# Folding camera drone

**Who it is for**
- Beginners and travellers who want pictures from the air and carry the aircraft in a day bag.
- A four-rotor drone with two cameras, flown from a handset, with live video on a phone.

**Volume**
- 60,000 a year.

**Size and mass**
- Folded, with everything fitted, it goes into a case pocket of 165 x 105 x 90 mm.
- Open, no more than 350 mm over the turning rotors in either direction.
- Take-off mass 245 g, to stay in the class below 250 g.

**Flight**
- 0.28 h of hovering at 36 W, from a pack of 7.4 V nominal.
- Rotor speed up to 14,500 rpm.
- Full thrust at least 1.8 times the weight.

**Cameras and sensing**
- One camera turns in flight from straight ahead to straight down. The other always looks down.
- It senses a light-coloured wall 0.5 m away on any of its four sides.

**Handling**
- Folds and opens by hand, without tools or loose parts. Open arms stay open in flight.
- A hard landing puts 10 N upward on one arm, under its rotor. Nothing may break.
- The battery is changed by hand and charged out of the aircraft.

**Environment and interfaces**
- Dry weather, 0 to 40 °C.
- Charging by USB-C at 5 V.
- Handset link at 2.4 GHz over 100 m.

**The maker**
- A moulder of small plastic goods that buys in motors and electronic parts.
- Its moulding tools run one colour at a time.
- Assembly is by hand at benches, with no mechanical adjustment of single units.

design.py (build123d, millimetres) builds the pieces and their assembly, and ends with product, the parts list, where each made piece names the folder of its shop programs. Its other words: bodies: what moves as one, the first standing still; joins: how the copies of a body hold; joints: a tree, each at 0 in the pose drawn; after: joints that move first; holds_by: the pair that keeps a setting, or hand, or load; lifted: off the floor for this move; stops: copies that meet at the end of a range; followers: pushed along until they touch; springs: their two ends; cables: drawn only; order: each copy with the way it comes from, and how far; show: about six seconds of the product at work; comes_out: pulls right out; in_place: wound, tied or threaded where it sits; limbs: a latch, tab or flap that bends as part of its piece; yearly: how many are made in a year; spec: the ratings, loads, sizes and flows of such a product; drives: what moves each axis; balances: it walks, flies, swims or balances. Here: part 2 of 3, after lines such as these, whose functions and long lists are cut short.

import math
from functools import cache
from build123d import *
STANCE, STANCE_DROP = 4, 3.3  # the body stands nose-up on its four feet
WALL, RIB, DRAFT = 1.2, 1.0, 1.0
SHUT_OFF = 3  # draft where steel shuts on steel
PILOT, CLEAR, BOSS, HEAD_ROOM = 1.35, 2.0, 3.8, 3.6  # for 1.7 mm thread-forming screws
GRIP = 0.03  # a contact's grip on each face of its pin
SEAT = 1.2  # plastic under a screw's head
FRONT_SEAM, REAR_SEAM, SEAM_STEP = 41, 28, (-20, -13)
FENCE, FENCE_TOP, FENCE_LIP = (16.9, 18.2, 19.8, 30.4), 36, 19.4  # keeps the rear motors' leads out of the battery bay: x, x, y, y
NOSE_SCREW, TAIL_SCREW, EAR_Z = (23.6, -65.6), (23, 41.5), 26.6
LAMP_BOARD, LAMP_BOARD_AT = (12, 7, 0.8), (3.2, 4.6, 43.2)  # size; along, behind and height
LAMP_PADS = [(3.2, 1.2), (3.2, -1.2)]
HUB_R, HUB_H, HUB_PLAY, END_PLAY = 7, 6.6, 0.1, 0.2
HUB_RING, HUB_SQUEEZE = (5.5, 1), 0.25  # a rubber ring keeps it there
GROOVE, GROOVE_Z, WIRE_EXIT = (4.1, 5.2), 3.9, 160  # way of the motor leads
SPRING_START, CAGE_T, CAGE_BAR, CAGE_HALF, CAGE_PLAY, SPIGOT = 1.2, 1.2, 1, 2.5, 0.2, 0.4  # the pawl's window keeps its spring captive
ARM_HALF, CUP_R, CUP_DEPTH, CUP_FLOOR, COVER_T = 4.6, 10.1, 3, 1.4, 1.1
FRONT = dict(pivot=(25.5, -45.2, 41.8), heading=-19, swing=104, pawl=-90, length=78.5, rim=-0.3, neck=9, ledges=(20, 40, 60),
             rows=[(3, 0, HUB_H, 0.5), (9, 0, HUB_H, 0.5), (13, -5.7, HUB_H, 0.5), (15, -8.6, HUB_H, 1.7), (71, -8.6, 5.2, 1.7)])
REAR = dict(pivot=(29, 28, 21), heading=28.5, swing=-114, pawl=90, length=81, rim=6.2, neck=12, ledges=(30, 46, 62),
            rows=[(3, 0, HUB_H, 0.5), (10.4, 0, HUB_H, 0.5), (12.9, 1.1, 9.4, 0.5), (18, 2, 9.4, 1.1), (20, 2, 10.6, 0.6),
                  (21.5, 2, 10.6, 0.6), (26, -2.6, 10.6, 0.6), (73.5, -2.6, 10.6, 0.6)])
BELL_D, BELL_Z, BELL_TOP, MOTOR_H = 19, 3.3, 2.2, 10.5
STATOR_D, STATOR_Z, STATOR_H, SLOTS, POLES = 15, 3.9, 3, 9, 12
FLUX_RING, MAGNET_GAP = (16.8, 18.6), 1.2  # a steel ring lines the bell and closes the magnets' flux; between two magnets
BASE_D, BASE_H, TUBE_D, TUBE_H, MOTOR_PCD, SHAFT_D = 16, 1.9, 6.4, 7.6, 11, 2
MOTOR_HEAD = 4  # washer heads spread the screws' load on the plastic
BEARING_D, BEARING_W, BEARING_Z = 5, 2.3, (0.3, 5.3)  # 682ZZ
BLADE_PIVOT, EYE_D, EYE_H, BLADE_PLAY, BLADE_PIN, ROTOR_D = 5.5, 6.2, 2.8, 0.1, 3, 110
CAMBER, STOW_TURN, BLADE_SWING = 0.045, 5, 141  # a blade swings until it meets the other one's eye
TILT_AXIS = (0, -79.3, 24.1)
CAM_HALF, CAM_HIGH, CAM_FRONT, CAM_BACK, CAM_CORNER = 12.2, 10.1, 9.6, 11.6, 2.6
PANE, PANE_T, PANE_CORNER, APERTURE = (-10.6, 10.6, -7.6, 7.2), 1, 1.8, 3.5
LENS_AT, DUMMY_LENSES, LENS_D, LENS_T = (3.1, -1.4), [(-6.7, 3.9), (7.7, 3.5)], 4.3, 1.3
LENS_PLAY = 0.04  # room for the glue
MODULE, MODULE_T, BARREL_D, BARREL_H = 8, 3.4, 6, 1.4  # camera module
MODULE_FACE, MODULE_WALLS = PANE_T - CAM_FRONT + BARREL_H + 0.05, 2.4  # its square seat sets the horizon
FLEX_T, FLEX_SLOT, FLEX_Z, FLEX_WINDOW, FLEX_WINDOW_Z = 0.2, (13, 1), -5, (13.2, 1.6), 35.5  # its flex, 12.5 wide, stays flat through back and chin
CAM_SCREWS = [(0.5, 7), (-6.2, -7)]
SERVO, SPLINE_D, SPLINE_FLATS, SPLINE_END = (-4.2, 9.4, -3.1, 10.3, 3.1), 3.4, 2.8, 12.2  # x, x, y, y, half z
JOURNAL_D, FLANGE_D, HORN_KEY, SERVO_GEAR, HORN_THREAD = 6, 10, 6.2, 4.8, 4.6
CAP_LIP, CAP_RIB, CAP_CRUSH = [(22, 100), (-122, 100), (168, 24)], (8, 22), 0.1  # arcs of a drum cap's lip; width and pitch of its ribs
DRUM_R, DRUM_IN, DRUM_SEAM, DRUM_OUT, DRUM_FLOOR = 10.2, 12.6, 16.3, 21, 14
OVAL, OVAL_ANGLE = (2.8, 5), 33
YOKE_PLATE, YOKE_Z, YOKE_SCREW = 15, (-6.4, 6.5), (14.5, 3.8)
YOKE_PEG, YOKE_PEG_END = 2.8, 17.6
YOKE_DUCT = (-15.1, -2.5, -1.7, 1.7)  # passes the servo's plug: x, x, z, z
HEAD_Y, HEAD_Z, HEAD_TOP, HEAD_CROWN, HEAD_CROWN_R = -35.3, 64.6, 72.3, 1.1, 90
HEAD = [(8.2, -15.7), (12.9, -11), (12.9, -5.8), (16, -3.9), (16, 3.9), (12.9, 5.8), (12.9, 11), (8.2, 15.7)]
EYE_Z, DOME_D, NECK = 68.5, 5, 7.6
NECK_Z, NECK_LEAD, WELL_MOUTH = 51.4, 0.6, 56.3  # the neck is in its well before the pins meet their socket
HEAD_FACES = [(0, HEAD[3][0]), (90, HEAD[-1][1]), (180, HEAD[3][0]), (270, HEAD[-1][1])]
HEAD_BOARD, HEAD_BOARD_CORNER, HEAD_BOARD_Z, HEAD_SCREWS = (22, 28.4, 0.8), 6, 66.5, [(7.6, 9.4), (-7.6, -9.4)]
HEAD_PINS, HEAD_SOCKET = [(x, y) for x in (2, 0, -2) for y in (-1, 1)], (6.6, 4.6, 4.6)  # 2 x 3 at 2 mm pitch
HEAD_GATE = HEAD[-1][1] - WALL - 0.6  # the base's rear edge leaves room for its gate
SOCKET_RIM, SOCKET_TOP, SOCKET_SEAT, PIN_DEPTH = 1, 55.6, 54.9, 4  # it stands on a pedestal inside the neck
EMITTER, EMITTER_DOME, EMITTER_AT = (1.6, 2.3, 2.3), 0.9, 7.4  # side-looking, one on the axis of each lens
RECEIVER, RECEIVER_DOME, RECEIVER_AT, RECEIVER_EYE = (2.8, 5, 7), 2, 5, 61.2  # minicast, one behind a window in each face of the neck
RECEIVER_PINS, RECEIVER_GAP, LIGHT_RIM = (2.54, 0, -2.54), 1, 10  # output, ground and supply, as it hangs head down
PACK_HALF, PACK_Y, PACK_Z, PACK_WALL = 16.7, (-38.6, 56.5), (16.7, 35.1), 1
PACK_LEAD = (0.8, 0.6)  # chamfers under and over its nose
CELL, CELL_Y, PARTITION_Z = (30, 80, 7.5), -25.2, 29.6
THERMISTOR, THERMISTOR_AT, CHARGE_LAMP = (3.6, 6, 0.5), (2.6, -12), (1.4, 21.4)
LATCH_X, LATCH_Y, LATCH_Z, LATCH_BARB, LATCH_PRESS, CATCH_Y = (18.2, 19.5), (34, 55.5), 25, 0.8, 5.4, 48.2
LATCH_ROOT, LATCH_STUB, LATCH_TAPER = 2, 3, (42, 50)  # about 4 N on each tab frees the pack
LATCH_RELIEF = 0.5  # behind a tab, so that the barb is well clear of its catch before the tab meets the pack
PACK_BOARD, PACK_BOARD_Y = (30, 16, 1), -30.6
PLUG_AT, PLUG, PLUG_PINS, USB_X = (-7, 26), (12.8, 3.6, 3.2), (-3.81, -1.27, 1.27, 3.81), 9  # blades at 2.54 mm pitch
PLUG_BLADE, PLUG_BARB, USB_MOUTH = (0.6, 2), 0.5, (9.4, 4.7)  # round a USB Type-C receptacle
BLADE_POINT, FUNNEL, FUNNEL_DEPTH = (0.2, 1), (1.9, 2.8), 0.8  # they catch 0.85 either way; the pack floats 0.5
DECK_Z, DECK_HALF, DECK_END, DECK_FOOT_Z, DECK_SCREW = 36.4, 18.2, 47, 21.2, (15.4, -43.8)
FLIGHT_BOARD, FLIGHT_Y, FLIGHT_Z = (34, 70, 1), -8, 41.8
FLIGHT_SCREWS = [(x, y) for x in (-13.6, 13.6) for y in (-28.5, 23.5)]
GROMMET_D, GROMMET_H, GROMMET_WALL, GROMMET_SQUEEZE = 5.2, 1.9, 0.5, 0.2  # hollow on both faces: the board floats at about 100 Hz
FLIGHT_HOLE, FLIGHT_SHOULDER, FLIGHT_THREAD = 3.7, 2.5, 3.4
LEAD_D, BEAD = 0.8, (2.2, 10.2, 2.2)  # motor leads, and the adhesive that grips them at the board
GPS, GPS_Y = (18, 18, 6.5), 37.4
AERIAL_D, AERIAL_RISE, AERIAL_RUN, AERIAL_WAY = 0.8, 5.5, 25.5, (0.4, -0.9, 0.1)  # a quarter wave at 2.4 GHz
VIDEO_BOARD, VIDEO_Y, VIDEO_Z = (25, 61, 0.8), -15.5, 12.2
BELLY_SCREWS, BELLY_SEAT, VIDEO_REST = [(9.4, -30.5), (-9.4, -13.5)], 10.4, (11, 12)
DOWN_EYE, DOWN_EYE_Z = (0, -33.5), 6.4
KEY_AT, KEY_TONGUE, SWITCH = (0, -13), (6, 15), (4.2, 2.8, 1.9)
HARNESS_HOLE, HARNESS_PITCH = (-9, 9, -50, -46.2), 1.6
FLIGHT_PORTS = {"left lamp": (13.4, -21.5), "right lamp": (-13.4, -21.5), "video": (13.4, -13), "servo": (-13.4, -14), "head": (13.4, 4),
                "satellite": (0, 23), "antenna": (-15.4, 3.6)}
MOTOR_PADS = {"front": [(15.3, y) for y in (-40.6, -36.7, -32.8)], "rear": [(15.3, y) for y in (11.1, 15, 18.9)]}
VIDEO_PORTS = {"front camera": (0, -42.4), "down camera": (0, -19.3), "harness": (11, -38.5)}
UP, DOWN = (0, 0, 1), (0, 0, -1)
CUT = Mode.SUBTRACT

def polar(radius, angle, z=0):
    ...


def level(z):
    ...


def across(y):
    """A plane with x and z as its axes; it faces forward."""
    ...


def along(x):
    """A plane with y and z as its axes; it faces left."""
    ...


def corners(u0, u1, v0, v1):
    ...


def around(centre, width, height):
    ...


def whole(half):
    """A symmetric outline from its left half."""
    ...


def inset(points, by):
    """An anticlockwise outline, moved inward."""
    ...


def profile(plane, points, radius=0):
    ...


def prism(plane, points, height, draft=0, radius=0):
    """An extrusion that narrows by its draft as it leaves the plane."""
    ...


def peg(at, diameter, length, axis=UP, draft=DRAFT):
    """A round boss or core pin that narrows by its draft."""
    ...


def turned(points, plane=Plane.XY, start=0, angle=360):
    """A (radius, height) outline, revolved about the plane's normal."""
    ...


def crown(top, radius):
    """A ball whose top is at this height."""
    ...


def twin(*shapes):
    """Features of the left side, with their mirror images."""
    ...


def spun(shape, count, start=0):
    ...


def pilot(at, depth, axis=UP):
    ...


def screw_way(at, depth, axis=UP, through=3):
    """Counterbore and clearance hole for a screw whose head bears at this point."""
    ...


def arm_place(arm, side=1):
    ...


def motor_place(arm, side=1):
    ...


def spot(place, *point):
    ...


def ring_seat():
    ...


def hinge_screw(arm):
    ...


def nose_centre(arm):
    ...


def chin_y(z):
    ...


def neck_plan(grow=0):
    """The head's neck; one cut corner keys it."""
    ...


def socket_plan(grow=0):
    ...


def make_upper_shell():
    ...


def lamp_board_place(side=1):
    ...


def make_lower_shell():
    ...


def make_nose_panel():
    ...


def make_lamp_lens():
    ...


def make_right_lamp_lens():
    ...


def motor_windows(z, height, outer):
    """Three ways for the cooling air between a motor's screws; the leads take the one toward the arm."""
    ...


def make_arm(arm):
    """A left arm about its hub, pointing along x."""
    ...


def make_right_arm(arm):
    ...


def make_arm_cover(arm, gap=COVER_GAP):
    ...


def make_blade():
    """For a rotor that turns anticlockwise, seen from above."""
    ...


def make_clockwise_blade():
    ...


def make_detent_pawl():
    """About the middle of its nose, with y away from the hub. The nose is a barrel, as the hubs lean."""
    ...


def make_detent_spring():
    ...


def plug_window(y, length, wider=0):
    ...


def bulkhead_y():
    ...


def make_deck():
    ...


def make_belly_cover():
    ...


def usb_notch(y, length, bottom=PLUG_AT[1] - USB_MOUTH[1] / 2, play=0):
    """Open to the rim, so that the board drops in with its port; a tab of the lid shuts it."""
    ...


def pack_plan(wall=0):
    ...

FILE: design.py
def charge_window(y, length):
    return peg((CHARGE_LAMP[0], y, CHARGE_LAMP[1]), 1.5, length, (0, -1, 0), 0)


def make_battery_tray():
    (z0, z1), (x0, x1), (y0, y1) = PACK_Z, LATCH_X, LATCH_Y
    catch, root, floor = CATCH_Y - 0.3, y0 - LATCH_STUB, z0 + PACK_WALL
    with BuildPart() as tray:
        add(prism(level(z1), pack_plan(), z0 - z1, 0.6, 2))
        chamfer([edge for edge in tray.faces().sort_by(Axis.Z)[0].edges() if edge.center().Y < PACK_Y[0] + 2], PACK_LEAD[0])
        add(twin(prism(level(z0), corners(PACK_HALF - 0.8, x1, root, y0), LATCH_Z - z0, -0.6) & prism(level(z0), corners(0, x1 - 0.04, 0, 60), 20)))
        arm = [(x1 - LATCH_ROOT, root), (x1, root), (x1, y1 - 4), (x1 + 0.6, y1 - 3.2), (x1 + 0.6, y1), (x0 + LATCH_RELIEF, y1), (x0, LATCH_TAPER[1]), (x1 - LATCH_ROOT, LATCH_TAPER[0])]
        add(twin(prism(level(LATCH_Z), arm, z0 - LATCH_Z, 0.55)))
        barb = [(x1 - 0.5, catch - 3), (x1 - 0.1, catch - 3), (x1 + LATCH_BARB, catch - 0.9), (x1 + LATCH_BARB, catch), (x1 - 0.5, catch)]
        add(twin(prism(level(LATCH_Z), barb, -5.4, 0.55)))
        add(prism(level(z1 + 0.01), pack_plan(PACK_WALL), floor - z1, 0.6, 1), mode=CUT)
        # Two slotted posts locate the board; a partition keeps the cells from its pins
        y = PACK_BOARD_Y - PACK_BOARD[2] / 2
        add(twin(prism(level(floor - 0.5), corners(PACK_BOARD[0] / 2 - 0.8, PACK_HALF - 0.6, y - 1.75, y + 1.75), 12, 0.5)))
        add(prism(level(floor + 0.01), around((0, y), PACK_BOARD[0] + 0.1, PACK_BOARD[2] + 0.1), 12, -0.5), mode=CUT)
        add(prism(level(floor - 0.5), corners(0.5 - PACK_HALF, PACK_HALF - 0.5, CELL_Y - 1.7, CELL_Y - 0.5), PARTITION_Z - floor + 0.5, 0.5))
        add([plug_window(PACK_Y[0] + 1.6, 3, PLUG_BARB + 0.4), usb_notch(PACK_Y[0] + 1.6, 3), charge_window(PACK_Y[0] + 1.6, 3)], mode=CUT)
    return tray.part


def make_battery_lid():
    board_top = PACK_Z[0] + PACK_WALL + PACK_BOARD[1]
    with BuildPart() as lid:
        add(prism(level(PACK_Z[1]), pack_plan(), PACK_WALL, 0, 2))
        chamfer([edge for edge in lid.faces().sort_by(Axis.Z)[-1].edges() if edge.center().Y < PACK_Y[0] + 2], PACK_LEAD[1])
        add(prism(level(PACK_Z[1] + 0.2), pack_plan(PACK_WALL + 0.08), -1.1, 0, 0.95))  # a tongue locates it for welding
        add(prism(level(PACK_Z[1]), pack_plan(2 * PACK_WALL + 0.08), -2, 0, 0.5), mode=CUT)
        add(twin(prism(level(PACK_Z[1] + 0.2), around((12, PACK_BOARD_Y - PACK_BOARD[2] / 2), RIB, 3), board_top - PACK_Z[1] - 0.1)))  # they hold the board down
        front = PACK_Y[0] + 0.1
        add(usb_notch(front + 2, 3, PLUG_AT[1] + USB_MOUTH[1] / 2, 0.1) & prism(level(PACK_Z[1] + 0.1), corners(0, PACK_HALF, front, front + 1.15), -8, 0.5))
    return lid.part


def make_cell():
    with BuildPart() as cell:
        Box(*CELL, align=(Align.CENTER, Align.MIN, Align.MIN))
        fillet(cell.edges().filter_by(Axis.Y), 2)
    return cell.part


def make_thermistor():
    with BuildPart() as thermistor:
        add(prism(level(0), around((0, 0), *THERMISTOR[:2]), THERMISTOR[2], 0, 0.8))
    return thermistor.part


def make_battery_socket():
    back, face = PACK_BOARD_Y - PACK_BOARD[2], PACK_Y[0] + PACK_WALL + 0.3
    with BuildPart() as socket:
        add(prism(across(back), around(PLUG_AT, PLUG[0] - 2.5, PLUG[1] - 0.3), back - face))
        for x in PLUG_PINS:
            way = (PLUG_AT[0] + x, PLUG_AT[1])
            slot = inset(around(way, *PLUG_BLADE), -0.05)
            add(prism(across(face), slot, -4.9), mode=CUT)
            loft([profile(across(face), around(way, *FUNNEL)), profile(across(face + FUNNEL_DEPTH), slot)], mode=CUT)
    return socket.part


def make_battery_plug():
    """About the middle of its window, in the front face of the bulkhead; two latches hold it against the battery's push."""
    (width, height, depth), edge = PLUG, PLUG[0] / 2 - 0.1
    latch = [(edge - 0.7, -depth), (edge, -depth), (edge, WALL + 0.1), (edge + 0.1 + PLUG_BARB, WALL + 0.1), (edge - 0.1, WALL + 1.1), (edge - 0.7, WALL + 1.1)]
    with BuildPart() as plug:
        add([prism(across(WALL - 0.1), around((0, 0), width - 3.2, height - 0.2), depth + WALL - 0.1), prism(across(0), around((0, 0), width - 3.2, height + 1.6), RIB)])
        add([prism(across(0.8 - depth), around((0, 0), 2 * edge, height - 0.2), 0.8), *twin(prism(level(0.1 - height / 2), latch, height - 0.2))])
        for x in PLUG_PINS:
            loft([profile(across(y), around((x, 0), *size)) for y, size in ((-depth - 1.6, PLUG_BLADE), (6.2, PLUG_BLADE), (6.2 + FUNNEL_DEPTH, BLADE_POINT))], ruled=True)
    return plug.part


def make_board(size, holes=(), corner=1.5, hole=CLEAR):
    with BuildPart() as board:
        with BuildSketch():
            RectangleRounded(*size[:2], corner)
            if holes:
                with Locations(*holes):
                    Circle(hole / 2, mode=CUT)
        extrude(amount=size[2])
    return board.part


def make_flight_board():
    return make_board(FLIGHT_BOARD, [(x, y - FLIGHT_Y) for x, y in FLIGHT_SCREWS], hole=FLIGHT_HOLE)


def make_video_board():
    """Its parts face down, so its x is the body's -x."""
    return make_board(VIDEO_BOARD, [(-x, y - VIDEO_Y) for x, y in BELLY_SCREWS], 2)


def make_battery_board():
    return make_board(PACK_BOARD, corner=1)


def make_lamp_board():
    return make_board(LAMP_BOARD, corner=0.5)


def make_head_board():
    return make_board(HEAD_BOARD, HEAD_SCREWS, HEAD_BOARD_CORNER)


def make_power_switch():
    with BuildPart() as switch:
        Box(SWITCH[0], SWITCH[1], SWITCH[2] - 0.4, align=(Align.CENTER, Align.CENTER, Align.MIN))
        Cylinder(0.9, SWITCH[2], align=(Align.CENTER, Align.CENTER, Align.MIN))
    return switch.part


def make_aerial():
    """From the top of the flight board; the wire is stiff enough to stand by itself."""
    knee = Vector(0, 0, AERIAL_RISE)
    with BuildPart() as aerial:
        with BuildLine():
            FilletPolyline((0, 0, 0), knee, knee + Vector(AERIAL_WAY).normalized() * AERIAL_RUN, radius=2)
        with BuildSketch():
            Circle(AERIAL_D / 2)
        sweep()
    return aerial.part


def make_camera_pad():
    with BuildPart() as pad:
        Box(MODULE - 1, MODULE - 1, VIDEO_Z - DOWN_EYE_Z - BARREL_H - MODULE_T, align=(Align.CENTER, Align.CENTER, Align.MAX))
    return pad.part


def make_satellite_module():
    with BuildPart() as module:
        add(prism(level(0), around((0, 0), GPS[0] - 2, GPS[1] - 2), 1.7))
        add(prism(level(1.7), around((0, 0), *GPS[:2]), 0.8))
        add(prism(level(2.5), around((0, 0), GPS[0] - 3, GPS[1] - 3), GPS[2] - 2.8, 0, 1.5))
        add(peg((0, 1, GPS[2] - 0.3), 2.2, 0.3))
    return module.part


# ---- Nose camera

def camera_outline(wall=0):
    return around((0, 0), 2 * (CAM_HALF - wall), 2 * (CAM_HIGH - wall))


def journal_bores():
    return twin(peg((CAM_HALF - 1.5, 0, 0), JOURNAL_D + 0.2, 3, (1, 0, 0), 0))


def make_camera_front():
    wall_y = PANE_T + RIB - CAM_FRONT
    with BuildPart() as front:
        add(prism(across(0), camera_outline(), CAM_FRONT, DRAFT, CAM_CORNER))
        fillet(front.faces().sort_by(Axis.Y)[0].edges(), 0.9)
        add(prism(across(0), camera_outline(WALL), -wall_y, DRAFT, CAM_CORNER - WALL), mode=CUT)
        add([peg((x, wall_y - 0.2, z), BOSS + 0.4, 0.2 - wall_y, (0, 1, 0)) for x, z in CAM_SCREWS])
        # A square seat for the module; one wall runs on as a rib that holds the servo back
        seat = around(LENS_AT, MODULE + 0.1, MODULE + 0.1)
        add(prism(across(wall_y - 0.2), inset(seat, -WALL), wall_y - 0.2 - MODULE_FACE - MODULE_WALLS, DRAFT, 0.8))
        add(prism(across(wall_y - 0.2), corners(seat[0][0] - WALL - 0.05, seat[0][0], -3, 2), wall_y - 0.2 - SERVO[2] + 0.05, 0.5))
        add(prism(across(MODULE_FACE), seat, -MODULE_T, -0.5, 0.3), mode=CUT)
        add(prism(across(PANE_T - CAM_FRONT), corners(*PANE), 2, 0, PANE_CORNER), mode=CUT)
        add([pilot((x, 0, z), 4.8, (0, -1, 0)) for x, z in CAM_SCREWS], mode=CUT)
        add([peg((x, -CAM_FRONT, z), d, 6, (0, 1, 0), 0) for (x, z), d in [(LENS_AT, BARREL_D + 0.1), *[(at, LENS_D + LENS_PLAY) for at in DUMMY_LENSES]]], mode=CUT)
        add(journal_bores(), mode=CUT)
    return front.part


def camera_back_body(wall=0):
    depth = CAM_BACK - wall
    with BuildPart() as body:
        add(prism(across(0), camera_outline(wall), -depth, DRAFT, CAM_CORNER - wall))
        high = CAM_HIGH - wall
        add(prism(along(-20), whole_z([(-9, high + 0.1), (5, high + 0.1), (depth + 0.01, high - 3.6 + wall / 3)]), 40), mode=Mode.INTERSECT)
    return body.part


def whole_z(half):
    """An outline that is symmetric about its horizontal axis, from its upper half."""
    return [*[(u, -v) for u, v in half], *reversed(half)]


def screw_notches(grow=0):
    """They open the counterbores where the back slopes away."""
    return [prism(across(5.6 - grow), around((x, z + math.copysign(3, z)), HEAD_ROOM + 0.2 + 2 * grow, 6), -8, -0.6) for x, z in CAM_SCREWS]


def make_camera_back():
    x0, x1, _, y1, high = SERVO
    with BuildPart() as back:
        add(camera_back_body())
        add(camera_back_body(WALL), mode=CUT)
        # A pocket for the servo
        add([prism(across(y1 + 0.4), corners(x0 - 1.25, CAM_HALF - 0.7, *sorted((way * (high + 0.02), way * (high + 1.3)))), y1 - 3.6, 0.5) for way in (1, -1)])
        add([prism(across(y1 + 0.4), corners(*span, -high - 0.5, high + 0.5), y1 - 5, 0.5) for span in ((x0 - 1.3, x0 - 0.02), (x1 + 0.02, CAM_HALF - 0.7))])
        with BuildPart(mode=Mode.PRIVATE) as bosses:
            add([peg((x, 0, z), 5.9, CAM_BACK, (0, 1, 0), -0.6) for x, z in CAM_SCREWS])
            add(camera_back_body(WALL / 2), mode=Mode.INTERSECT)
        add(bosses.part)
        add([way for x, z in CAM_SCREWS for way in screw_way((x, SEAT, z), CAM_BACK, (0, -1, 0))], mode=CUT)
        add([*journal_bores(), *screw_notches(), prism(across(CAM_BACK + 1), around((LENS_AT[0], FLEX_Z), *FLEX_SLOT), 3, 0, 0.4)], mode=CUT)
    return back.part


def pane_outline():
    return inset(corners(*PANE), 0.1)


def make_camera_window():
    with BuildPart() as window:
        extrude(profile(Plane.XY, pane_outline(), PANE_CORNER - 0.1), amount=PANE_T)
        with Locations(LENS_AT, *DUMMY_LENSES):
            Hole(APERTURE / 2)
    return window.part


def make_lens():
    with BuildPart() as lens:
        add(peg((0, 0, 0), LENS_D, 2 * LENS_T, draft=0))
        chamfer(lens.faces().sort_by(Axis.Z)[0].edges(), 0.2)
        add(crown(LENS_T, 6), mode=Mode.INTERSECT)
    return lens.part


def make_camera_module():
    """The lens looks along z from the face of the holder."""
    with BuildPart() as module:
        add(prism(level(0), around((0, 0), MODULE, MODULE), -MODULE_T, 0, 0.4))
        add(peg((0, 0, 0), BARREL_D, BARREL_H, draft=0))
        add(peg((0, 0, BARREL_H), 3.6, 0.4, DOWN, 60), mode=CUT)
    return module.part


def spline_shaft(x, length):
    return peg((x, 0, 0), SPLINE_D, length, (1, 0, 0), 0) & prism(along(x), around((0, 0), SPLINE_FLATS, 5), length)


def make_servo_case():
    x0, x1, y0, y1, high = SERVO
    with BuildPart() as case:
        add(prism(along(x0), corners(y0, y1, -high, high), x1 - x0, 0, 0.6))
        add([peg((x1 - 3, 0, 0), SPLINE_D + 0.06, 4, (1, 0, 0), 0), peg((x1 - 3, 0, 0), SERVO_GEAR + 0.2, 1.56, (1, 0, 0), 0)], mode=CUT)
    return case.part


def make_servo_output():
    x1 = SERVO[1]
    with BuildPart() as output:
        add([peg((x1 - 2.97, 0, 0), SERVO_GEAR, 1.5, (1, 0, 0), 0), peg((x1 - 2, 0, 0), SPLINE_D, 2.2, (1, 0, 0), 0), spline_shaft(x1, SPLINE_END - x1)])
        add(pilot((SPLINE_END, 0, 0), HORN_THREAD, (-1, 0, 0)), mode=CUT)
    return output.part


def oval_notch():
    plane = Plane((DRUM_SEAM, 0, 0), x_dir=(1, 0, 0), z_dir=(0, -1, 0)).rotated((-OVAL_ANGLE, 0, 0)).offset(DRUM_R - 3)
    with BuildPart() as notch:
        with BuildSketch(plane):
            Ellipse(OVAL[0] / 2, OVAL[1] / 2)
        extrude(amount=4)
    return notch.part.solid()


def yoke_duct(end=17):
    """A groove along the right arm from its bore, into which the leads are laid, and a window in the plate."""
    x0, _, z0, z1 = YOKE_DUCT
    groove = prism(across(1), inset(corners(x0, 1.3 - DRUM_IN, z0, z1), 0.8), 1 - end, -SHUT_OFF, 0.3)
    return groove + prism(across(YOKE_PLATE - 0.5), corners(*YOKE_DUCT), YOKE_PLATE - 0.5 - end, -0.6, 0.3)


def yoke_pilots():
    return twin(peg((YOKE_SCREW[0], 17, YOKE_SCREW[1]), PILOT + 0.06, 5.6, (0, -1, 0), 0.6))


def yoke_seats():
    """A square for the horn on the left, a bore for the bush on the right."""
    return [prism(along(DRUM_IN - 1), around((0, 0), HORN_KEY + 0.06, HORN_KEY + 0.06), 3, 0, 0.5), peg((1 - DRUM_IN, 0, 0), JOURNAL_D + 0.24, 3, (-1, 0, 0), 0)]


def yoke_gap():
    """The room between the arms."""
    return prism(level(-20), whole([(DRUM_IN + 0.25, -14), (DRUM_IN - 0.02, YOKE_PLATE)]), 40)


def make_yoke():
    (z0, z1), (_, y, z) = YOKE_Z, TILT_AXIS
    back = [(chin_y(z + height) - y, height) for height in (z0 + 1.3, z1)]
    with BuildPart() as yoke:
        add(twin(prism(along(DRUM_IN - 0.5), [(2, z0 - 2.4), *back, (2, z1 + 0.3)], DRUM_SEAM - DRUM_IN + 0.45),
                 peg((DRUM_IN - 0.5, 0, 0), 2 * DRUM_R + 0.1, DRUM_SEAM - DRUM_IN + 0.5, (1, 0, 0))))
        add(prism(along(-DRUM_IN), [(YOKE_PLATE - 1, back[0][1] - 0.7), *back, (YOKE_PLATE - 1, z1 + 0.06)], 2 * DRUM_IN))
        add(yoke_gap(), mode=CUT)
        add(peg((0, YOKE_PEG_END, 0), YOKE_PEG, 1.5, (0, -1, 0), 0))
        add(twin(peg((DRUM_FLOOR, 0, 0), 2 * (DRUM_R - WALL), 3, (1, 0, 0), 0), oval_notch()), mode=CUT)
        add([*yoke_seats(), *yoke_pilots(), yoke_duct()], mode=CUT)
    return yoke.part


def make_drum_cap():
    """About its own axis, from the seam; the oval lies toward x."""
    high, inner = DRUM_OUT - DRUM_SEAM, DRUM_R - WALL
    with BuildPart() as cap:
        add(peg((0, 0, 0), 2 * DRUM_R, high))
        chamfer(cap.faces().sort_by(Axis.Z)[-1].edges(), 0.7)
        add(peg((0, 0, 0), 2 * (inner - RIB), high - WALL), mode=CUT)
        # A lip with crush ribs, and two pins that back the flange of the horn or bush
        lip = lambda r: [(inner - RIB, 0.2), (inner - RIB, -2.2), (inner - 0.25, -2.2), (r, -1.9), (r, 0.2)]
        add([turned(lip(inner - 0.05), start=start, angle=angle) for start, angle in CAP_LIP])
        add([turned(lip(inner + CAP_CRUSH), start=start + step, angle=CAP_RIB[0]) for start, angle in CAP_LIP for step in range(2, angle - 2, CAP_RIB[1])])
        add(spun(peg((0, FLANGE_D / 2 - 0.6, high - WALL), 1.4, DRUM_OUT - WALL - DRUM_FLOOR - RIB - 0.2, DOWN), 2))
        with BuildSketch(Plane.YZ.offset(DRUM_R - 3)):
            Ellipse(OVAL[1] / 2, OVAL[0] / 2)
        extrude(amount=4, mode=CUT)
    return cap.part


def make_servo_horn():
    """About its own axis, in the yoke's x sizes."""
    start = SERVO[1] + 0.4
    with BuildPart() as horn:
        add(turned([(0, start), (JOURNAL_D / 2 - 0.3, start), (JOURNAL_D / 2, start + 0.3), (JOURNAL_D / 2, DRUM_IN + 0.1), (0, DRUM_IN + 0.1)]))
        add(prism(level(DRUM_IN), around((0, 0), HORN_KEY, HORN_KEY), DRUM_FLOOR - DRUM_IN, 0, 0.6))
        add(peg((0, 0, DRUM_FLOOR), FLANGE_D, RIB, draft=0))
        add(spline_shaft(start, SPLINE_END - start).rotate(Axis.Y, -90), mode=CUT)
        add([peg((0, 0, SPLINE_END + RIB), HEAD_ROOM, 3, draft=0), peg((0, 0, start), CLEAR, 5, draft=0)], mode=CUT)
    return horn.part


def make_pivot_bush():
    """About its own axis, in the yoke's x sizes. It is slit, so that it slips over the leads and springs into its bore."""
    start, r = CAM_HALF - WALL - 0.2, JOURNAL_D / 2
    with BuildPart() as bush:
        add(turned([(2, start), (r - 0.2, start), (r, start + 0.3), (r, DRUM_IN - 0.1), (r + 0.22, DRUM_IN + 0.2), (r + 0.22, DRUM_FLOOR), (FLANGE_D / 2, DRUM_FLOOR),
                    (FLANGE_D / 2, DRUM_FLOOR + RIB), (2.4, DRUM_FLOOR + RIB), (2.06, DRUM_FLOOR + 0.4)]))
        add(prism(level(start), corners(-FLANGE_D, 0, -0.6, 0.6), 5, -0.6), mode=CUT)
    return bush.part


# ---- Avoidance head

def head_eyes(grow=0, start=-1.4, length=3):
    """The four lens seats, each from inside its wall outward."""
    return [peg(polar(reach + start, angle, EYE_Z), LENS_D + grow, length, polar(1, angle), 0) for angle, reach in HEAD_FACES]


def receiver_windows(grow=0):
    """Open to the top, so that the receivers slide down into them."""
    half, sill, reach = RECEIVER_DOME + 0.1 + grow, RECEIVER_EYE - RECEIVER_DOME - 0.2, RECEIVER_AT + RECEIVER[0] / 2 + RECEIVER_DOME + 0.1
    return spun(prism(level(sill), corners(RECEIVER_AT, reach + grow, -half, half), HEAD_BOARD_Z - sill, -SHUT_OFF), 4)


def head_body(wall=0):
    with BuildPart() as body:
        add(prism(level(HEAD_Z - wall), inset(whole(HEAD), wall), 12, DRAFT, 0.7 - wall / 3))
        add(crown(HEAD_TOP + HEAD_CROWN - wall, HEAD_CROWN_R - wall), mode=Mode.INTERSECT)
    return body.part


def head_room(wall=WALL):
    eaves = whole([(17, 60), (17, HEAD_TOP - 1 - wall), (12.9, HEAD_TOP + 0.2 - wall), (10, HEAD_TOP + 1.1 - wall), (10, 80)])
    return head_body(wall) & prism(across(20), eaves, 40)

def make_head_cap():
    board_top = HEAD_BOARD_Z + HEAD_BOARD[2]
    with BuildPart() as cap:
        add(head_body())
        add(twin(prism(across(8), [(12.9, HEAD_TOP + 0.2), (17, HEAD_TOP - 1), (17, HEAD_TOP + 2), (12.9, HEAD_TOP + 2)], 16)), mode=CUT)
        add(head_room(), mode=CUT)
        add([peg((*at, board_top), BOSS, HEAD_TOP - 0.4 - board_top, draft=-DRAFT) for at in HEAD_SCREWS])
        add([pilot((*at, board_top), 4.3) for at in HEAD_SCREWS], mode=CUT)
        add([*head_eyes(LENS_PLAY), peg((0, 0, HEAD_TOP - 2), DOME_D + 0.1, 4, draft=0)], mode=CUT)
    return cap.part


def make_head_base():
    floor = HEAD_Z + RIB
    with BuildPart() as base:
        add(prism(level(HEAD_Z), inset(whole(HEAD), WALL + 0.12), RIB, 0, 0.4))
        add(prism(level(HEAD_Z), corners(-20, 20, HEAD_GATE, 20), RIB), mode=CUT)
        add(prism(level(HEAD_Z + 0.2), neck_plan(0.2), NECK_Z - HEAD_Z - 0.2, 0.6, 1.3))
        chamfer(base.faces().sort_by(Axis.Z)[0].edges(), NECK_LEAD)
        # A rim under the board shuts the receivers off from the emitters' light
        add(prism(level(floor - 0.2), around((0, 0), 2 * LIGHT_RIM, 2 * LIGHT_RIM), HEAD_BOARD_Z - floor + 0.2, 0, 2))
        add(prism(level(floor), around((0, 0), 2 * (LIGHT_RIM - RIB), 2 * (LIGHT_RIM - RIB)), 2, 0, 1), mode=CUT)
        add([peg((*at, floor - 0.2), 4.4, HEAD_BOARD_Z - floor + 0.2, draft=0) for at in HEAD_SCREWS])
        add([prism(level(floor + 0.1), neck_plan(0.2 - WALL), NECK_Z + WALL - floor - 0.1, 0.6, 0.5), *receiver_windows()], mode=CUT)
        add(prism(level(NECK_Z - 1), socket_plan(SOCKET_RIM + 0.7), 3, 0, 0.5), mode=CUT)
        add([peg((*at, HEAD_Z - 1), CLEAR, 4, draft=0) for at in HEAD_SCREWS], mode=CUT)
    return base.part


def make_head_dome():
    """From the underside of the cap's crown."""
    with BuildPart() as dome:
        add(peg((0, 0, -0.5), DOME_D, 4, draft=0))
        add(crown(WALL + 0.9, 4), mode=Mode.INTERSECT)
        add(peg((0, 0, -1.1), DOME_D + 1.8, 1.04, draft=0))
        add(peg((0, 0, -1.1), DOME_D - 2, 1.1, draft=10), mode=CUT)
    return dome.part


def make_emitter():
    """From the board; it looks along x."""
    depth, width, high = EMITTER
    with BuildPart() as emitter:
        Box(depth, width, high, align=(Align.CENTER, Align.CENTER, Align.MIN))
        with Locations((depth / 2, 0, EYE_Z - HEAD_BOARD_Z - HEAD_BOARD[2])):
            Sphere(EMITTER_DOME)
    return emitter.part


def make_receiver():
    """It hangs under the board by its leads, and looks along x."""
    with BuildPart() as receiver:
        add(prism(level(HEAD_BOARD_Z - RECEIVER_GAP), around((0, 0), *RECEIVER[:2]), -RECEIVER[2], 0, 0.3))
        with Locations((RECEIVER[0] / 2, 0, RECEIVER_EYE)):
            Sphere(RECEIVER_DOME)
        add([prism(level(HEAD_BOARD_Z), around((0, y), 0.4, 0.6), -RECEIVER_GAP) for y in RECEIVER_PINS])
    return receiver.part


def make_head_plug():
    """A stacking header: its second body steadies the pins just above the socket."""
    with BuildPart() as plug:
        add([prism(level(top), around((0, 0), 6, 4), -2) for top in (HEAD_BOARD_Z, SOCKET_TOP + 2.4)])
        add([prism(level(HEAD_BOARD_Z - 1), around(at, 0.5, 0.5), SOCKET_TOP - PIN_DEPTH - HEAD_BOARD_Z + 1) for at in HEAD_PINS])
    return plug.part


def make_head_socket():
    """Its rim lies on the pedestal, and takes the push of the plug."""
    with BuildPart() as socket:
        add([prism(level(SOCKET_TOP), socket_plan(), -HEAD_SOCKET[2]), prism(level(SOCKET_TOP), socket_plan(SOCKET_RIM), SOCKET_SEAT - SOCKET_TOP)])
        add([prism(level(SOCKET_TOP), inset(around(at, 0.5, 0.5), GRIP), -PIN_DEPTH) for at in HEAD_PINS], mode=CUT)
        add([way for at in HEAD_PINS for way in (peg((*at, SOCKET_TOP), 1.7, 0.6, DOWN, 40), peg((*at, SOCKET_TOP - PIN_DEPTH + 0.4), 1, 2, DOWN, 0))], mode=CUT)
    return socket.part


# ---- Motor, from the underside of its base

def make_motor_base():
    with BuildPart() as base:
        add(turned([(BEARING_D / 2, 0), (BASE_D / 2, 0), (BASE_D / 2, BASE_H), (TUBE_D / 2, BASE_H), (TUBE_D / 2, TUBE_H), (BEARING_D / 2, TUBE_H),
                    (BEARING_D / 2, BEARING_Z[1]), (2.1, BEARING_Z[1]), (2.1, BEARING_Z[0] + BEARING_W), (BEARING_D / 2, BEARING_Z[0] + BEARING_W)]))
        with PolarLocations(MOTOR_PCD / 2, 3):
            Hole(0.8)
        add(motor_windows(-1, 4, 9), mode=CUT)
    return base.part


def make_motor_stator():
    with BuildPart() as stator:
        with BuildSketch(level(STATOR_Z)):
            Circle(STATOR_D / 2)
            Circle(STATOR_D / 2 - 0.6, mode=CUT)
            with PolarLocations(STATOR_D / 2, SLOTS, 180 / SLOTS):
                Rectangle(2, 1.2, mode=CUT)
            with PolarLocations(5.4, SLOTS):
                Rectangle(3.4, 1.3)
            Circle(4.1)
            Circle(TUBE_D / 2, mode=CUT)
        extrude(amount=STATOR_H)
    return stator.part


def make_motor_winding():
    with BuildPart() as winding:
        with BuildPart(mode=Mode.PRIVATE) as coil:
            add(prism(along(4.2), around((0, STATOR_Z + STATOR_H / 2), 2.9, STATOR_H + 1.8), 2.5, 0, 1))
            add(prism(along(4), around((0, STATOR_Z + STATOR_H / 2), 1.3, STATOR_H), 3), mode=CUT)
        add(spun(coil.part.solid(), SLOTS))
        add(turned(corners(4.5, 5.5, STATOR_Z - 1.2, STATOR_Z - 0.6)))  # star point
    return winding.part


def make_motor_bell():
    under, r, bore = MOTOR_H - BELL_TOP, BELL_D / 2, FLUX_RING[1] / 2
    with BuildPart() as bell:
        add(turned([(SHAFT_D / 2, TUBE_H), (1.4, TUBE_H), (1.4, TUBE_H + 0.3), (2.4, under), (bore, under), (bore, BELL_Z), (r, BELL_Z), (r, MOTOR_H), (SHAFT_D / 2, MOTOR_H)]))
        fillet(bell.faces().sort_by(Axis.Z)[-1].outer_wire().edges(), 0.7)
        with Locations((0, BLADE_PIVOT, MOTOR_H), (0, -BLADE_PIVOT, MOTOR_H)):
            Hole(0.8, BELL_TOP + 0.1)
    return bell.part


def make_motor_magnets():
    with BuildPart() as magnets:
        with BuildSketch(level(BELL_Z + 0.2)):
            Circle(FLUX_RING[0] / 2)
            Circle(STATOR_D / 2 + 0.2, mode=CUT)
            with PolarLocations(STATOR_D / 2 + 0.2, POLES):
                Rectangle(1.1, MAGNET_GAP, mode=CUT)
        extrude(amount=STATOR_H + 0.8)
    return magnets.part


def make_motor_shaft():
    with BuildPart() as shaft:
        r, groove = SHAFT_D / 2, BEARING_Z[0]
        add(turned([(0, -0.7), (r, -0.7), (r, groove - 0.45), (0.75, groove - 0.45), (0.75, groove), (r, groove), (r, MOTOR_H), (0, MOTOR_H)]))
    return shaft.part


def make_motor_clip():
    with BuildPart() as clip:
        with BuildSketch(level(BEARING_Z[0] - 0.4)):
            Circle(1.6)
            Circle(0.75, mode=CUT)
            with Locations((1.2, 0)):
                Rectangle(2, 1.25, mode=CUT)
        extrude(amount=0.4)
    return clip.part


def make_ring(inner, outer, width):
    with BuildPart() as ring:
        with BuildSketch():
            Circle(outer / 2)
            Circle(inner / 2, mode=CUT)
        extrude(amount=width)
    return ring.part


# ---- Standard parts

def cross_recess(top):
    return [prism(level(top + 0.01), around((0, 0), *size), -0.7) for size in ((1.7, 0.4), (0.4, 1.7))]


def make_screw(diameter, length, pointed=True, washer=0):
    """Pan head with a cross recess; the origin is under the head."""
    r, tip = diameter / 2, (0.15, 1.36) if pointed else (0.6, 0.2)
    with BuildPart() as screw:
        add(turned([(0, -length), (tip[0], -length), (r, tip[1] - length), (r, 0), (1.6, 0), (1.6, 0.65), (1.05, 1.3), (0, 1.3)]))
        if washer:
            add(peg((0, 0, 0), washer, 0.4, draft=0))
        add(cross_recess(1.3), mode=CUT)
    return screw.part


def make_blade_screw():
    """M1.6; the origin is under the shoulder, which is longer than the eye so that the blade swings."""
    grip = EYE_H + 2 * BLADE_PLAY
    with BuildPart() as screw:
        add(turned([(0, -2), (0.6, -2), (0.8, -1.8), (0.8, 0), (BLADE_PIN / 2, 0), (BLADE_PIN / 2, grip), (2.4, grip), (2.4, grip + 0.6), (2, grip + 1), (0, grip + 1)]))
        add(cross_recess(grip + 1), mode=CUT)
    return screw.part


def make_board_screw():
    """Thread-forming; the origin is under the shoulder, which sets the squeeze of the grommet."""
    grip, r = FLIGHT_BOARD[2] + 2 * GROMMET_H, FLIGHT_SHOULDER / 2
    with BuildPart() as screw:
        add(turned([(0, -FLIGHT_THREAD), (0.6, -FLIGHT_THREAD), (0.85, 0.4 - FLIGHT_THREAD), (0.85, 0), (r, 0), (r, grip), (2.2, grip), (2.2, grip + 0.6), (1.8, grip + 1), (0, grip + 1)]))
        add(cross_recess(grip + 1), mode=CUT)
    return screw.part


def make_grommet():
    """About the middle of the board."""
    face, high, r, lip = FLIGHT_BOARD[2] / 2, GROMMET_H + GROMMET_SQUEEZE, GROMMET_D / 2, FLIGHT_SHOULDER / 2
    outside = [(FLIGHT_HOLE / 2, face), (r - 0.3, face), (r, face + 0.4 * high), (lip + 0.7, face + high)]
    inside = [(lip, face + high), (lip, face + high - 0.3), (r - GROMMET_WALL, face + 0.4 * high), (lip + 0.2, face)]
    with BuildPart() as grommet:
        add(turned([*outside, *inside, *[(u, -v) for u, v in reversed(outside + inside)]]))
    return grommet.part


def make_rubber_ring(bore, cord):
    with BuildPart() as ring:
        Torus((bore + cord) / 2, cord / 2)
    return ring.part


def make_strain_relief():
    pads = MOTOR_PADS["front"]
    with BuildPart() as bead:
        add(prism(level(0), around((0, 0), *BEAD[:2]), BEAD[2], 0, 1))
        fillet(bead.faces().sort_by(Axis.Z)[-1].edges(), 0.6)
        with GridLocations(0, pads[1][1] - pads[0][1], 1, len(pads)):
            Hole(LEAD_D / 2)
    return bead.part


# ---- Assembly

STAND = Pos(0, 0, -STANCE_DROP) * Rot(-STANCE, 0, 0)
CAMERA, HEAD_AT = STAND * Pos(TILT_AXIS), STAND * Pos(0, HEAD_Y)
# name, sizes, side, and the way its rotor turns seen from above (1: anticlockwise)
LIMBS = [("front left", FRONT, 1, -1), ("front right", FRONT, -1, 1), ("rear left", REAR, 1, 1), ("rear right", REAR, -1, -1)]
ARM_AT = [STAND * arm_place(arm, side) for _, arm, side, _ in LIMBS]
MOTOR_AT = [STAND * motor_place(arm, side) for _, arm, side, _ in LIMBS]
PIVOT_AT = [[motor * Rot(0, 0, angle) * Pos(BLADE_PIVOT, 0, MOTOR_H) for angle in (90, -90)] for motor in MOTOR_AT]
FLIP = Rot(180, 0, 0)
BOARD_TOP, CELL_TOP = FLIGHT_Z + FLIGHT_BOARD[2], PACK_Z[0] + PACK_WALL + 2 * CELL[2]


def sided(point, side):
    x, y, z = point
    return Vector(side * x, y, z)


def facing(at, axis, frame=STAND, x_dir=None):
    return frame * Plane(at, x_dir=x_dir, z_dir=axis).location


def spring_place(arm, side):
    way = Vector(0, math.copysign(1, arm["pawl"]), 0)
    return facing(sided(nose_centre(arm), side) + way * SPRING_START, way)


def pawl_place(arm, side):
    return STAND * Pos(sided(nose_centre(arm), side)) * Rot(0, 0, arm["pawl"] - 90)


def cap_place(side):
    return facing((side * DRUM_SEAM, 0, 0), (side, 0, 0), CAMERA, (0, -math.cos(math.radians(OVAL_ANGLE)), math.sin(math.radians(OVAL_ANGLE))))


if __name__ == "__main__":
    front_cover, rear_cover, blade, clockwise_blade = make_arm_cover(FRONT), make_arm_cover(REAR), make_blade(), make_clockwise_blade()
    short_screw, long_screw, motor_screw, blade_screw = make_screw(1.7, 5), make_screw(1.7, 6), make_screw(1.6, 3, False, MOTOR_HEAD), make_blade_screw()
    base, stator, winding, bell, magnets = make_motor_base(), make_motor_stator(), make_motor_winding(), make_motor_bell(), make_motor_magnets()
    shaft, clip, flux_ring = make_motor_shaft(), make_motor_clip(), make_ring(*FLUX_RING, MOTOR_H - BELL_TOP - BELL_Z)
    outer_ring, inner_ring = make_ring(3.3, BEARING_D, BEARING_W), make_ring(SHAFT_D, 3.24, BEARING_W)
    pawl, spring, lens, module, cap, cell = make_detent_pawl(), make_detent_spring(), make_lens(), make_camera_module(), make_drum_cap(), make_cell()
    lamp_board, grommet, hub_ring = make_lamp_board(), make_grommet(), make_rubber_ring(*HUB_RING)
    board_screw, strain_relief, emitter, receiver = make_board_screw(), make_strain_relief(), make_emitter(), make_receiver()
    assembly = Compound(children=[
        STAND * make_lower_shell(),  # Lower shell-1
        STAND * make_upper_shell(),  # Upper shell-1
        STAND * make_nose_panel(),  # Nose panel-1
        STAND * make_lamp_lens(),  # Left lamp lens-1
        STAND * make_right_lamp_lens(),  # Right lamp lens-1
        *[STAND * lamp_board_place(side) * lamp_board for side in (1, -1)],  # Lamp board
        STAND * make_deck(),  # Deck-1
        STAND * Pos(PLUG_AT[0], bulkhead_y(), PLUG_AT[1]) * make_battery_plug(),  # Battery plug-1
        *[STAND * Pos(*at, FLIGHT_Z + FLIGHT_BOARD[2] / 2) * grommet for at in FLIGHT_SCREWS],  # Grommet
        STAND * Pos(0, FLIGHT_Y, FLIGHT_Z) * make_flight_board(),  # Flight board-1
        *[STAND * Pos(sided((*MOTOR_PADS[name.split()[0]][1], BOARD_TOP), side)) * strain_relief for name, _, side, _ in LIMBS],  # Strain relief
        STAND * Pos(*FLIGHT_PORTS["antenna"], BOARD_TOP) * make_aerial(),  # Aerial-1
        STAND * Pos(0, GPS_Y, DECK_Z + WALL) * make_satellite_module(),  # Satellite module-1
        STAND * Pos(0, VIDEO_Y, VIDEO_Z + VIDEO_BOARD[2]) * Rot(0, 180, 0) * make_video_board(),  # Video board-1
        STAND * Pos(*KEY_AT, VIDEO_Z) * FLIP * make_power_switch(),  # Power switch-1
        STAND * make_belly_cover(),  # Belly cover-1
        STAND * Pos(*DOWN_EYE, DOWN_EYE_Z + BARREL_H) * FLIP * module,  # Down camera module-1
        STAND * Pos(*DOWN_EYE, VIDEO_Z) * make_camera_pad(),  # Camera pad-1
        STAND * make_battery_tray(),  # Battery tray-1
        STAND * make_battery_lid(),  # Battery lid-1
        *[STAND * Pos(0, CELL_Y, PACK_Z[0] + PACK_WALL + k * CELL[2]) * cell for k in range(2)],  # Cell
        STAND * Pos(*THERMISTOR_AT, CELL_TOP) * make_thermistor(),  # Cell thermistor-1
        facing((0, PACK_BOARD_Y, PACK_Z[0] + PACK_WALL + PACK_BOARD[1] / 2), (0, -1, 0), x_dir=(1, 0, 0)) * make_battery_board(),  # Battery board-1
        STAND * make_battery_socket(),  # Battery socket-1
        CAMERA * make_yoke(),  # Yoke-1
        *[cap_place(side) * cap for side in (1, -1)],  # Drum cap
        CAMERA * Rot(0, 90, 0) * make_servo_horn(),  # Servo horn-1
        CAMERA * Rot(0, -90, 0) * make_pivot_bush(),  # Pivot bush-1
        CAMERA * make_camera_front(),  # Camera front-1
        CAMERA * make_camera_back(),  # Camera back-1
        CAMERA * Pos(0, PANE_T - CAM_FRONT, 0) * Rot(90, 0, 0) * make_camera_window(),  # Camera window-1
        CAMERA * Pos(LENS_AT[0], MODULE_FACE, LENS_AT[1]) * Rot(90, 0, 0) * module,  # Camera module-1
        CAMERA * make_servo_case(),  # Servo case-1
        CAMERA * make_servo_output(),  # Servo output-1
        *[CAMERA * Pos(x, PANE_T - CAM_FRONT + LENS_T + 0.03, z) * Rot(90, 0, 0) * lens for x, z in DUMMY_LENSES],  # Lens
        *[facing(polar(reach - 1.1, angle, EYE_Z), polar(1, angle), HEAD_AT) * lens for angle, reach in HEAD_FACES],  # Lens
        HEAD_AT * make_head_cap(),  # Head cap-1
        HEAD_AT * make_head_base(),  # Head base-1
        HEAD_AT * Pos(0, 0, HEAD_TOP + HEAD_CROWN - WALL) * make_head_dome(),  # Head dome-1
        HEAD_AT * Pos(0, 0, HEAD_BOARD_Z) * make_head_board(),  # Head board-1
        *[HEAD_AT * Rot(0, 0, angle) * Pos(EMITTER_AT, 0, HEAD_BOARD_Z + HEAD_BOARD[2]) * emitter for angle, _ in HEAD_FACES],  # Infrared emitter
        *[HEAD_AT * Rot(0, 0, angle) * Pos(RECEIVER_AT, 0, 0) * receiver for angle, _ in HEAD_FACES],  # Infrared receiver
        HEAD_AT * make_head_plug(),  # Head plug-1
        HEAD_AT * make_head_socket(),  # Head socket-1
        ARM_AT[0] * make_arm(FRONT),  # Front left arm-1
        ARM_AT[1] * make_right_arm(FRONT),  # Front right arm-1
        ARM_AT[2] * make_arm(REAR),  # Rear left arm-1
        ARM_AT[3] * make_right_arm(REAR),  # Rear right arm-1
        *[place * front_cover for place in ARM_AT[:2]],  # Front arm cover
        *[place * rear_cover for place in ARM_AT[2:]],  # Rear arm cover
        *[place * Pos(0, 0, ring_seat() + (HUB_RING[1] - HUB_SQUEEZE) / 2) * hub_ring for place in ARM_AT],  # Hub ring
        *[pawl_place(arm, side) * pawl for _, arm, side, _ in LIMBS],  # Detent pawl
        *[spring_place(arm, side) * spring for _, arm, side, _ in LIMBS],  # Detent spring
        *[place * base for place in MOTOR_AT],  # Motor base
        *[place * stator for place in MOTOR_AT],  # Motor stator
        *[place * winding for place in MOTOR_AT],  # Motor winding
        *[place * Pos(0, 0, z) * outer_ring for place in MOTOR_AT for z in BEARING_Z],  # Motor bearing outer ring
        *[place * Pos(0, 0, z) * inner_ring for place in MOTOR_AT for z in BEARING_Z],  # Motor bearing inner ring
        *[place * shaft for place in MOTOR_AT],  # Motor shaft
        *[place * clip for place in MOTOR_AT],  # Motor clip
        *[place * bell for place in MOTOR_AT],  # Motor bell
        *[place * Pos(0, 0, BELL_Z) * flux_ring for place in MOTOR_AT],  # Motor flux ring
        *[place * magnets for place in MOTOR_AT],  # Motor magnet ring
        *[place * Pos(0, 0, BLADE_PLAY) * blade for k in (1, 2) for place in PIVOT_AT[k]],  # Anticlockwise blade
        *[place * Pos(0, 0, BLADE_PLAY) * clockwise_blade for k in (0, 3) for place in PIVOT_AT[k]],  # Clockwise blade
        *[place * blade_screw for pair in PIVOT_AT for place in pair],  # Blade screw
        *[place * Pos(polar(MOTOR_PCD / 2, angle, -CUP_FLOOR)) * FLIP * motor_screw for place in MOTOR_AT for angle in (0, 120, 240)],  # Motor screw
        CAMERA * Pos(SPLINE_END + RIB, 0, 0) * Rot(0, 90, 0) * short_screw,  # Horn screw-1
        *[STAND * Pos(sided(hinge_screw(arm), side)) * FLIP * long_screw for _, arm, side, _ in LIMBS],  # Shell screw
        *[STAND * Pos(sided(at, side)) * FLIP * long_screw for at in ((*NOSE_SCREW, FRONT_SEAM + 2 - SEAT), (*TAIL_SCREW, EAR_Z - SEAT)) for side in (1, -1)],  # Shell screw
        *[STAND * Pos(sided((*DECK_SCREW, DECK_FOOT_Z + SEAT), side)) * short_screw for side in (1, -1)],  # Deck screw
        *[STAND * Pos(*at, FLIGHT_Z - GROMMET_H) * board_screw for at in FLIGHT_SCREWS],  # Board screw
        *[STAND * Pos(*at, BELLY_SEAT) * FLIP * long_screw for at in BELLY_SCREWS],  # Belly screw
        *[facing((side * YOKE_SCREW[0], chin_y(TILT_AXIS[2] + YOKE_SCREW[1]) + WALL, TILT_AXIS[2] + YOKE_SCREW[1]), (0, 1, 0)) * short_screw for side in (1, -1)],  # Yoke screw
        *[facing((x, SEAT, z), (0, 1, 0), CAMERA) * short_screw for x, z in CAM_SCREWS],  # Camera screw
        *[HEAD_AT * Pos(*at, HEAD_Z) * FLIP * long_screw for at in HEAD_SCREWS],  # Head screw
    ])


# ---- The product


def xyz(place, *point):
    return [round(v, 3) for v in spot(place, *point)]


def way(place, *direction):
    return [round(v, 5) for v in spot(place, *direction) - place.position]


def copies(name, *numbers):
    return [f"{name}-{number}" for number in numbers]


def put(names, place=None, direction=UP, travel=30):
    step = {"put": [names] if isinstance(names, str) else names}
    return {**step, "from": way(place, *direction), "travel": travel} if place else step


def cable(diameter, colour, *stretches):
    """Stretches are (body, place, points); each point takes its direction from its neighbours."""
    stops = [(body, spot(place, *point)) for body, place, points in stretches for point in points]
    through = []
    for k, (body, point) in enumerate(stops):
        heading = sum(((b[1] - a[1]).normalized() for a, b in zip(stops[max(k - 1, 0):k + 1], stops[max(k - 1, 0) + 1:k + 2])), Vector())
        through.append([body, [round(v, 2) for v in point], [round(v, 3) for v in heading.normalized()]])
    return {"d": diameter, "finish": f"{colour} plastic", "through": through}


def in_body(*points):
    return "frame", STAND, points


def to_port(port, *points, pin=0):
    """Over the flight board, and down into one of its sockets."""
    x, y = FLIGHT_PORTS[port]
    return in_body(*points, (x, y + pin, BOARD_TOP + 2), (x, y + pin, BOARD_TOP))


def motor_lead(k, phase):
    name, arm, side, _ = LIMBS[k]
    length, seat, turn, step = arm["length"], arm["rim"] - CUP_DEPTH, side * math.copysign(1, arm["swing"]), LEAD_D * (phase - 1)
    run, groove, high = arm["rim"] - 1.5 - 2 * (arm is REAR), sum(GROOVE) / 2, GROOVE_Z + 1.3
    bunched = (turn * step * 0.55, high - 0.2 - abs(step) * 0.8)
    inside = [(length - 5.8, step, seat + 3), (length - 7, step, seat + 0.2), (length - 8, step, seat - 2.2), (length - 11.5, step, seat - 2.2),
              (length - 22, step, run), (arm["neck"] + 12, step, 4), (arm["neck"] + 2, *bunched), (HUB_R + 0.2, *bunched), (5.5, turn * 0.1, high + step),
              *[tuple(polar(groove, turn * angle, high + step)) for angle in (14, 46, 78, 110, 142)], tuple(polar(HUB_R, turn * (WIRE_EXIT + 3), high + step))]
    x, y = MOTOR_PADS[name.split()[0]][phase]
    if arm is FRONT:  # an arch gives the slack for folding
        body = [(17.7, -42.4 - step, 48 + step / 2), (16.4, -44.8 - step, 50.8 + step / 2), (15.6, (y - 45) / 2, 53 + step), (x, y, 50)]
    else:  # up the outside of the fence
        body = [(21.6, 22.6 - step, 26.8 + step / 2), (19.6, 25.4, 28 + step), (18.7, 27.6 + step, 32), (18.6, 27.8 + step, FENCE_TOP + 0.4), (17.7, 28.2 + step, 41.6),
                (16.2 + step / 2, 26, 46.4 - step), (x, y + 4, 47.5 - step / 2), (x, y + 1, 47.1 - step / 2)]
    body += [(x, y, BOARD_TOP + BEAD[2] + 0.6), (x, y, BOARD_TOP)]
    return cable(LEAD_D, "black", (f"{name} arm", ARM_AT[k], inside), in_body(*[tuple(sided(point, side)) for point in body]))


def through_bush():
    """From the camera's right bearing through the yoke into the chin."""
    groove = YOKE_DUCT[0] + 1.3
    return "frame", CAMERA, [(-13.8, 0, 0), (-16.4, 2, 0), (-16.2, 5.6, 0), (groove, 9.4, 0), (groove, 18, 0)]


def nose_flex(edge):
    """Flat all the way: under the servo, out of the camera's back, up to the window and down inside the chin, where its slack lies."""
    x, z, chin = LENS_AT[0] + edge, FLEX_WINDOW_Z, chin_y(FLEX_WINDOW_Z)
    inside = [(x, MODULE_FACE + MODULE_T, FLEX_Z), (x, 4, FLEX_Z), (x, CAM_BACK - 0.4, FLEX_Z), (x, CAM_BACK + 0.6, FLEX_Z + 0.2)]
    return cable(FLEX_T, "#b5651d", ("camera", CAMERA, inside),
                 in_body((x, chin - 3, z - 2.4), (x, chin - 1, z - 0.2), (x, chin + 2, z), (x, -53, z + 1), (x, -51.4, 31), (x - 0.6, -58, 26), (edge + 1.6, -56, 21),
                         (edge, -48.8, 17.6), (edge, -48, 14.4), (edge, -47.4, 11.6), (edge, -45.6, 11.4), (edge, VIDEO_PORTS["front camera"][1], VIDEO_Z)))


def down_flex(edge):
    y = DOWN_EYE[1] + MODULE / 2
    return cable(FLEX_T, "#b5651d", in_body((edge, y, 11), (edge, y + 3, 10.6), (edge, y + 6.4, 11.4), (edge, VIDEO_PORTS["down camera"][1], VIDEO_Z)))


def pack_lead(diameter, colour, pad, *points):
    """Long enough to be soldered to the board before both go into the tray."""
    x, z = pad
    return cable(diameter, colour, ("battery", STAND, [*points, (x, PACK_BOARD_Y + 1.4, z), (x, PACK_BOARD_Y, z)]))


def lamp_lead(side, pole):
    port, step = "left lamp" if side > 0 else "right lamp", pole - 0.5
    start = spot(lamp_board_place(side), *LAMP_PADS[pole], 0)
    return cable(0.7, ("black", "red")[pole], in_body(tuple(start), (start.X - side * 3, start.Y + 3, start.Z)),
                 to_port(port, (side * (12 + step), -58, 48), (side * (12 + step), -30, 48.1), (side * (13.2 + step), FLIGHT_PORTS[port][1] - 3, 47.7), pin=side * step))


def abreast(pin, *points):
    """One of several leads that run side by side."""
    return [(x + 0.65 * pin, y, z) for x, y, z in points]


def video_lead(pin, colour):
    x, y = VIDEO_PORTS["harness"]
    way_up = abreast(-pin, (7, -43.6, 14.1), (5.4, -46.2, 14.1), (5, -48, 15.8), (5, -49, 22), (7, -48.5, 39.8), (8, -42, 47.3), (8.6, -22, 47.7))
    return cable(0.6, colour, in_body((x, y + HARNESS_PITCH * pin, VIDEO_Z + VIDEO_BOARD[2]), (x - 1.2, y + HARNESS_PITCH * pin - 0.4, 14.1), *way_up),
                 to_port("video", (12, FLIGHT_PORTS["video"][1] - pin - 1, 47.7), pin=-pin))


def head_lead(pin, colour):
    """Its loop lets the upper shell lie beside the body while it is plugged in."""
    (x, y), step = HEAD_PINS[pin], pin - 1.5
    loop = [(0, HEAD_Y + 5, 48.2), (-1, -14, 50), (-1.5, 8, 51), (2, 16, 51), (5, 8, 50.6), (5, -7, 50), (8, -10, 49.6)]
    way_back = [(x, HEAD_Y + y, SOCKET_TOP - PIN_DEPTH), (x, HEAD_Y + y, 49.2), *[(u, v, w + 0.65 * step) for u, v, w in loop]]
    return cable(0.6, colour, to_port("head", *way_back, (11.4, FLIGHT_PORTS["head"][1] - step - 0.5, 48.1), pin=1 - step))


def moulded(name, material, finish):
    return {name: {"folder": name.lower().replace(" ", "_"), "material": material, "finish": finish}}


def thread(start, end, male=False):
    return {"male": male, "d": 1.6, "pitch": 0.35, "from": list(start), "to": list(end)}


def motor_part(material, finish, grams, **more):
    return {"bought": "brushless outrunner motor 1503, 2700 rpm/V, 7.4 V 4 A, sensorless, N42SH magnets", "material": material, "finish": finish, "grams": grams, **more}


GREY, BLACK = "#8b8c88 paint", "#1b1b1c plastic"
TILT_SERVO = "micro servo 2 g, 5 V 0.2 A, 0.015 N m, with potentiometer"
ARM_NAMES = [f"{name.capitalize()} arm-1" for name, *_ in LIMBS]
COVER_NAMES = [*copies("Front arm cover", 1, 2), *copies("Rear arm cover", 1, 2)]
BLADE_NAMES = [copies("Clockwise blade", 1, 2), copies("Anticlockwise blade", 1, 2), copies("Anticlockwise blade", 3, 4), copies("Clockwise blade", 3, 4)]
STATORS = [[*[f"Motor {part}-{k + 1}" for part in ("base", "stator", "winding")], *copies("Motor bearing outer ring", 2 * k + 1, 2 * k + 2)] for k in range(4)]
ROTORS = [[*[f"Motor {part}-{k + 1}" for part in ("bell", "shaft", "clip", "flux ring", "magnet ring")], *copies("Motor bearing inner ring", 2 * k + 1, 2 * k + 2)] for k in range(4)]
# Both blades lie back along their arm, turned a little away from the body.
STOWED = [{f"{name} blade {n + 1}": angle + side * math.copysign(STOW_TURN, arm["swing"]) for n, angle in enumerate((90, -90))} for name, arm, side, _ in LIMBS]
FOLDED = [{f"{name} fold": arm["swing"] * side} for name, arm, side, _ in LIMBS]
EMITTERS, RECEIVERS = copies("Infrared emitter", 1, 2, 3, 4), copies("Infrared receiver", 1, 2, 3, 4)
FLEX_EDGES = (-3, 3)
ARM_LOAD = 10  # newtons on one arm in a hard landing, four times the whole weight
LATCHES = {"left latch": LATCH_PRESS, "right latch": LATCH_PRESS}


def merged(*settings, scale=1):
    return {joint: value * scale for setting in settings for joint, value in setting.items()}


product = {
    "name": "Folding dual-camera quadcopter drone",
    "yearly": 60000,
    "pieces": {
        **{key: value for name in ("Lower shell", "Upper shell", "Belly cover", "Front arm cover", "Rear arm cover") for key, value in moulded(name, "ABS", GREY).items()},
        **{key: value for name in ("Front left arm", "Front right arm", "Rear left arm", "Rear right arm") for key, value in moulded(name, "PC-ABS", GREY).items()},
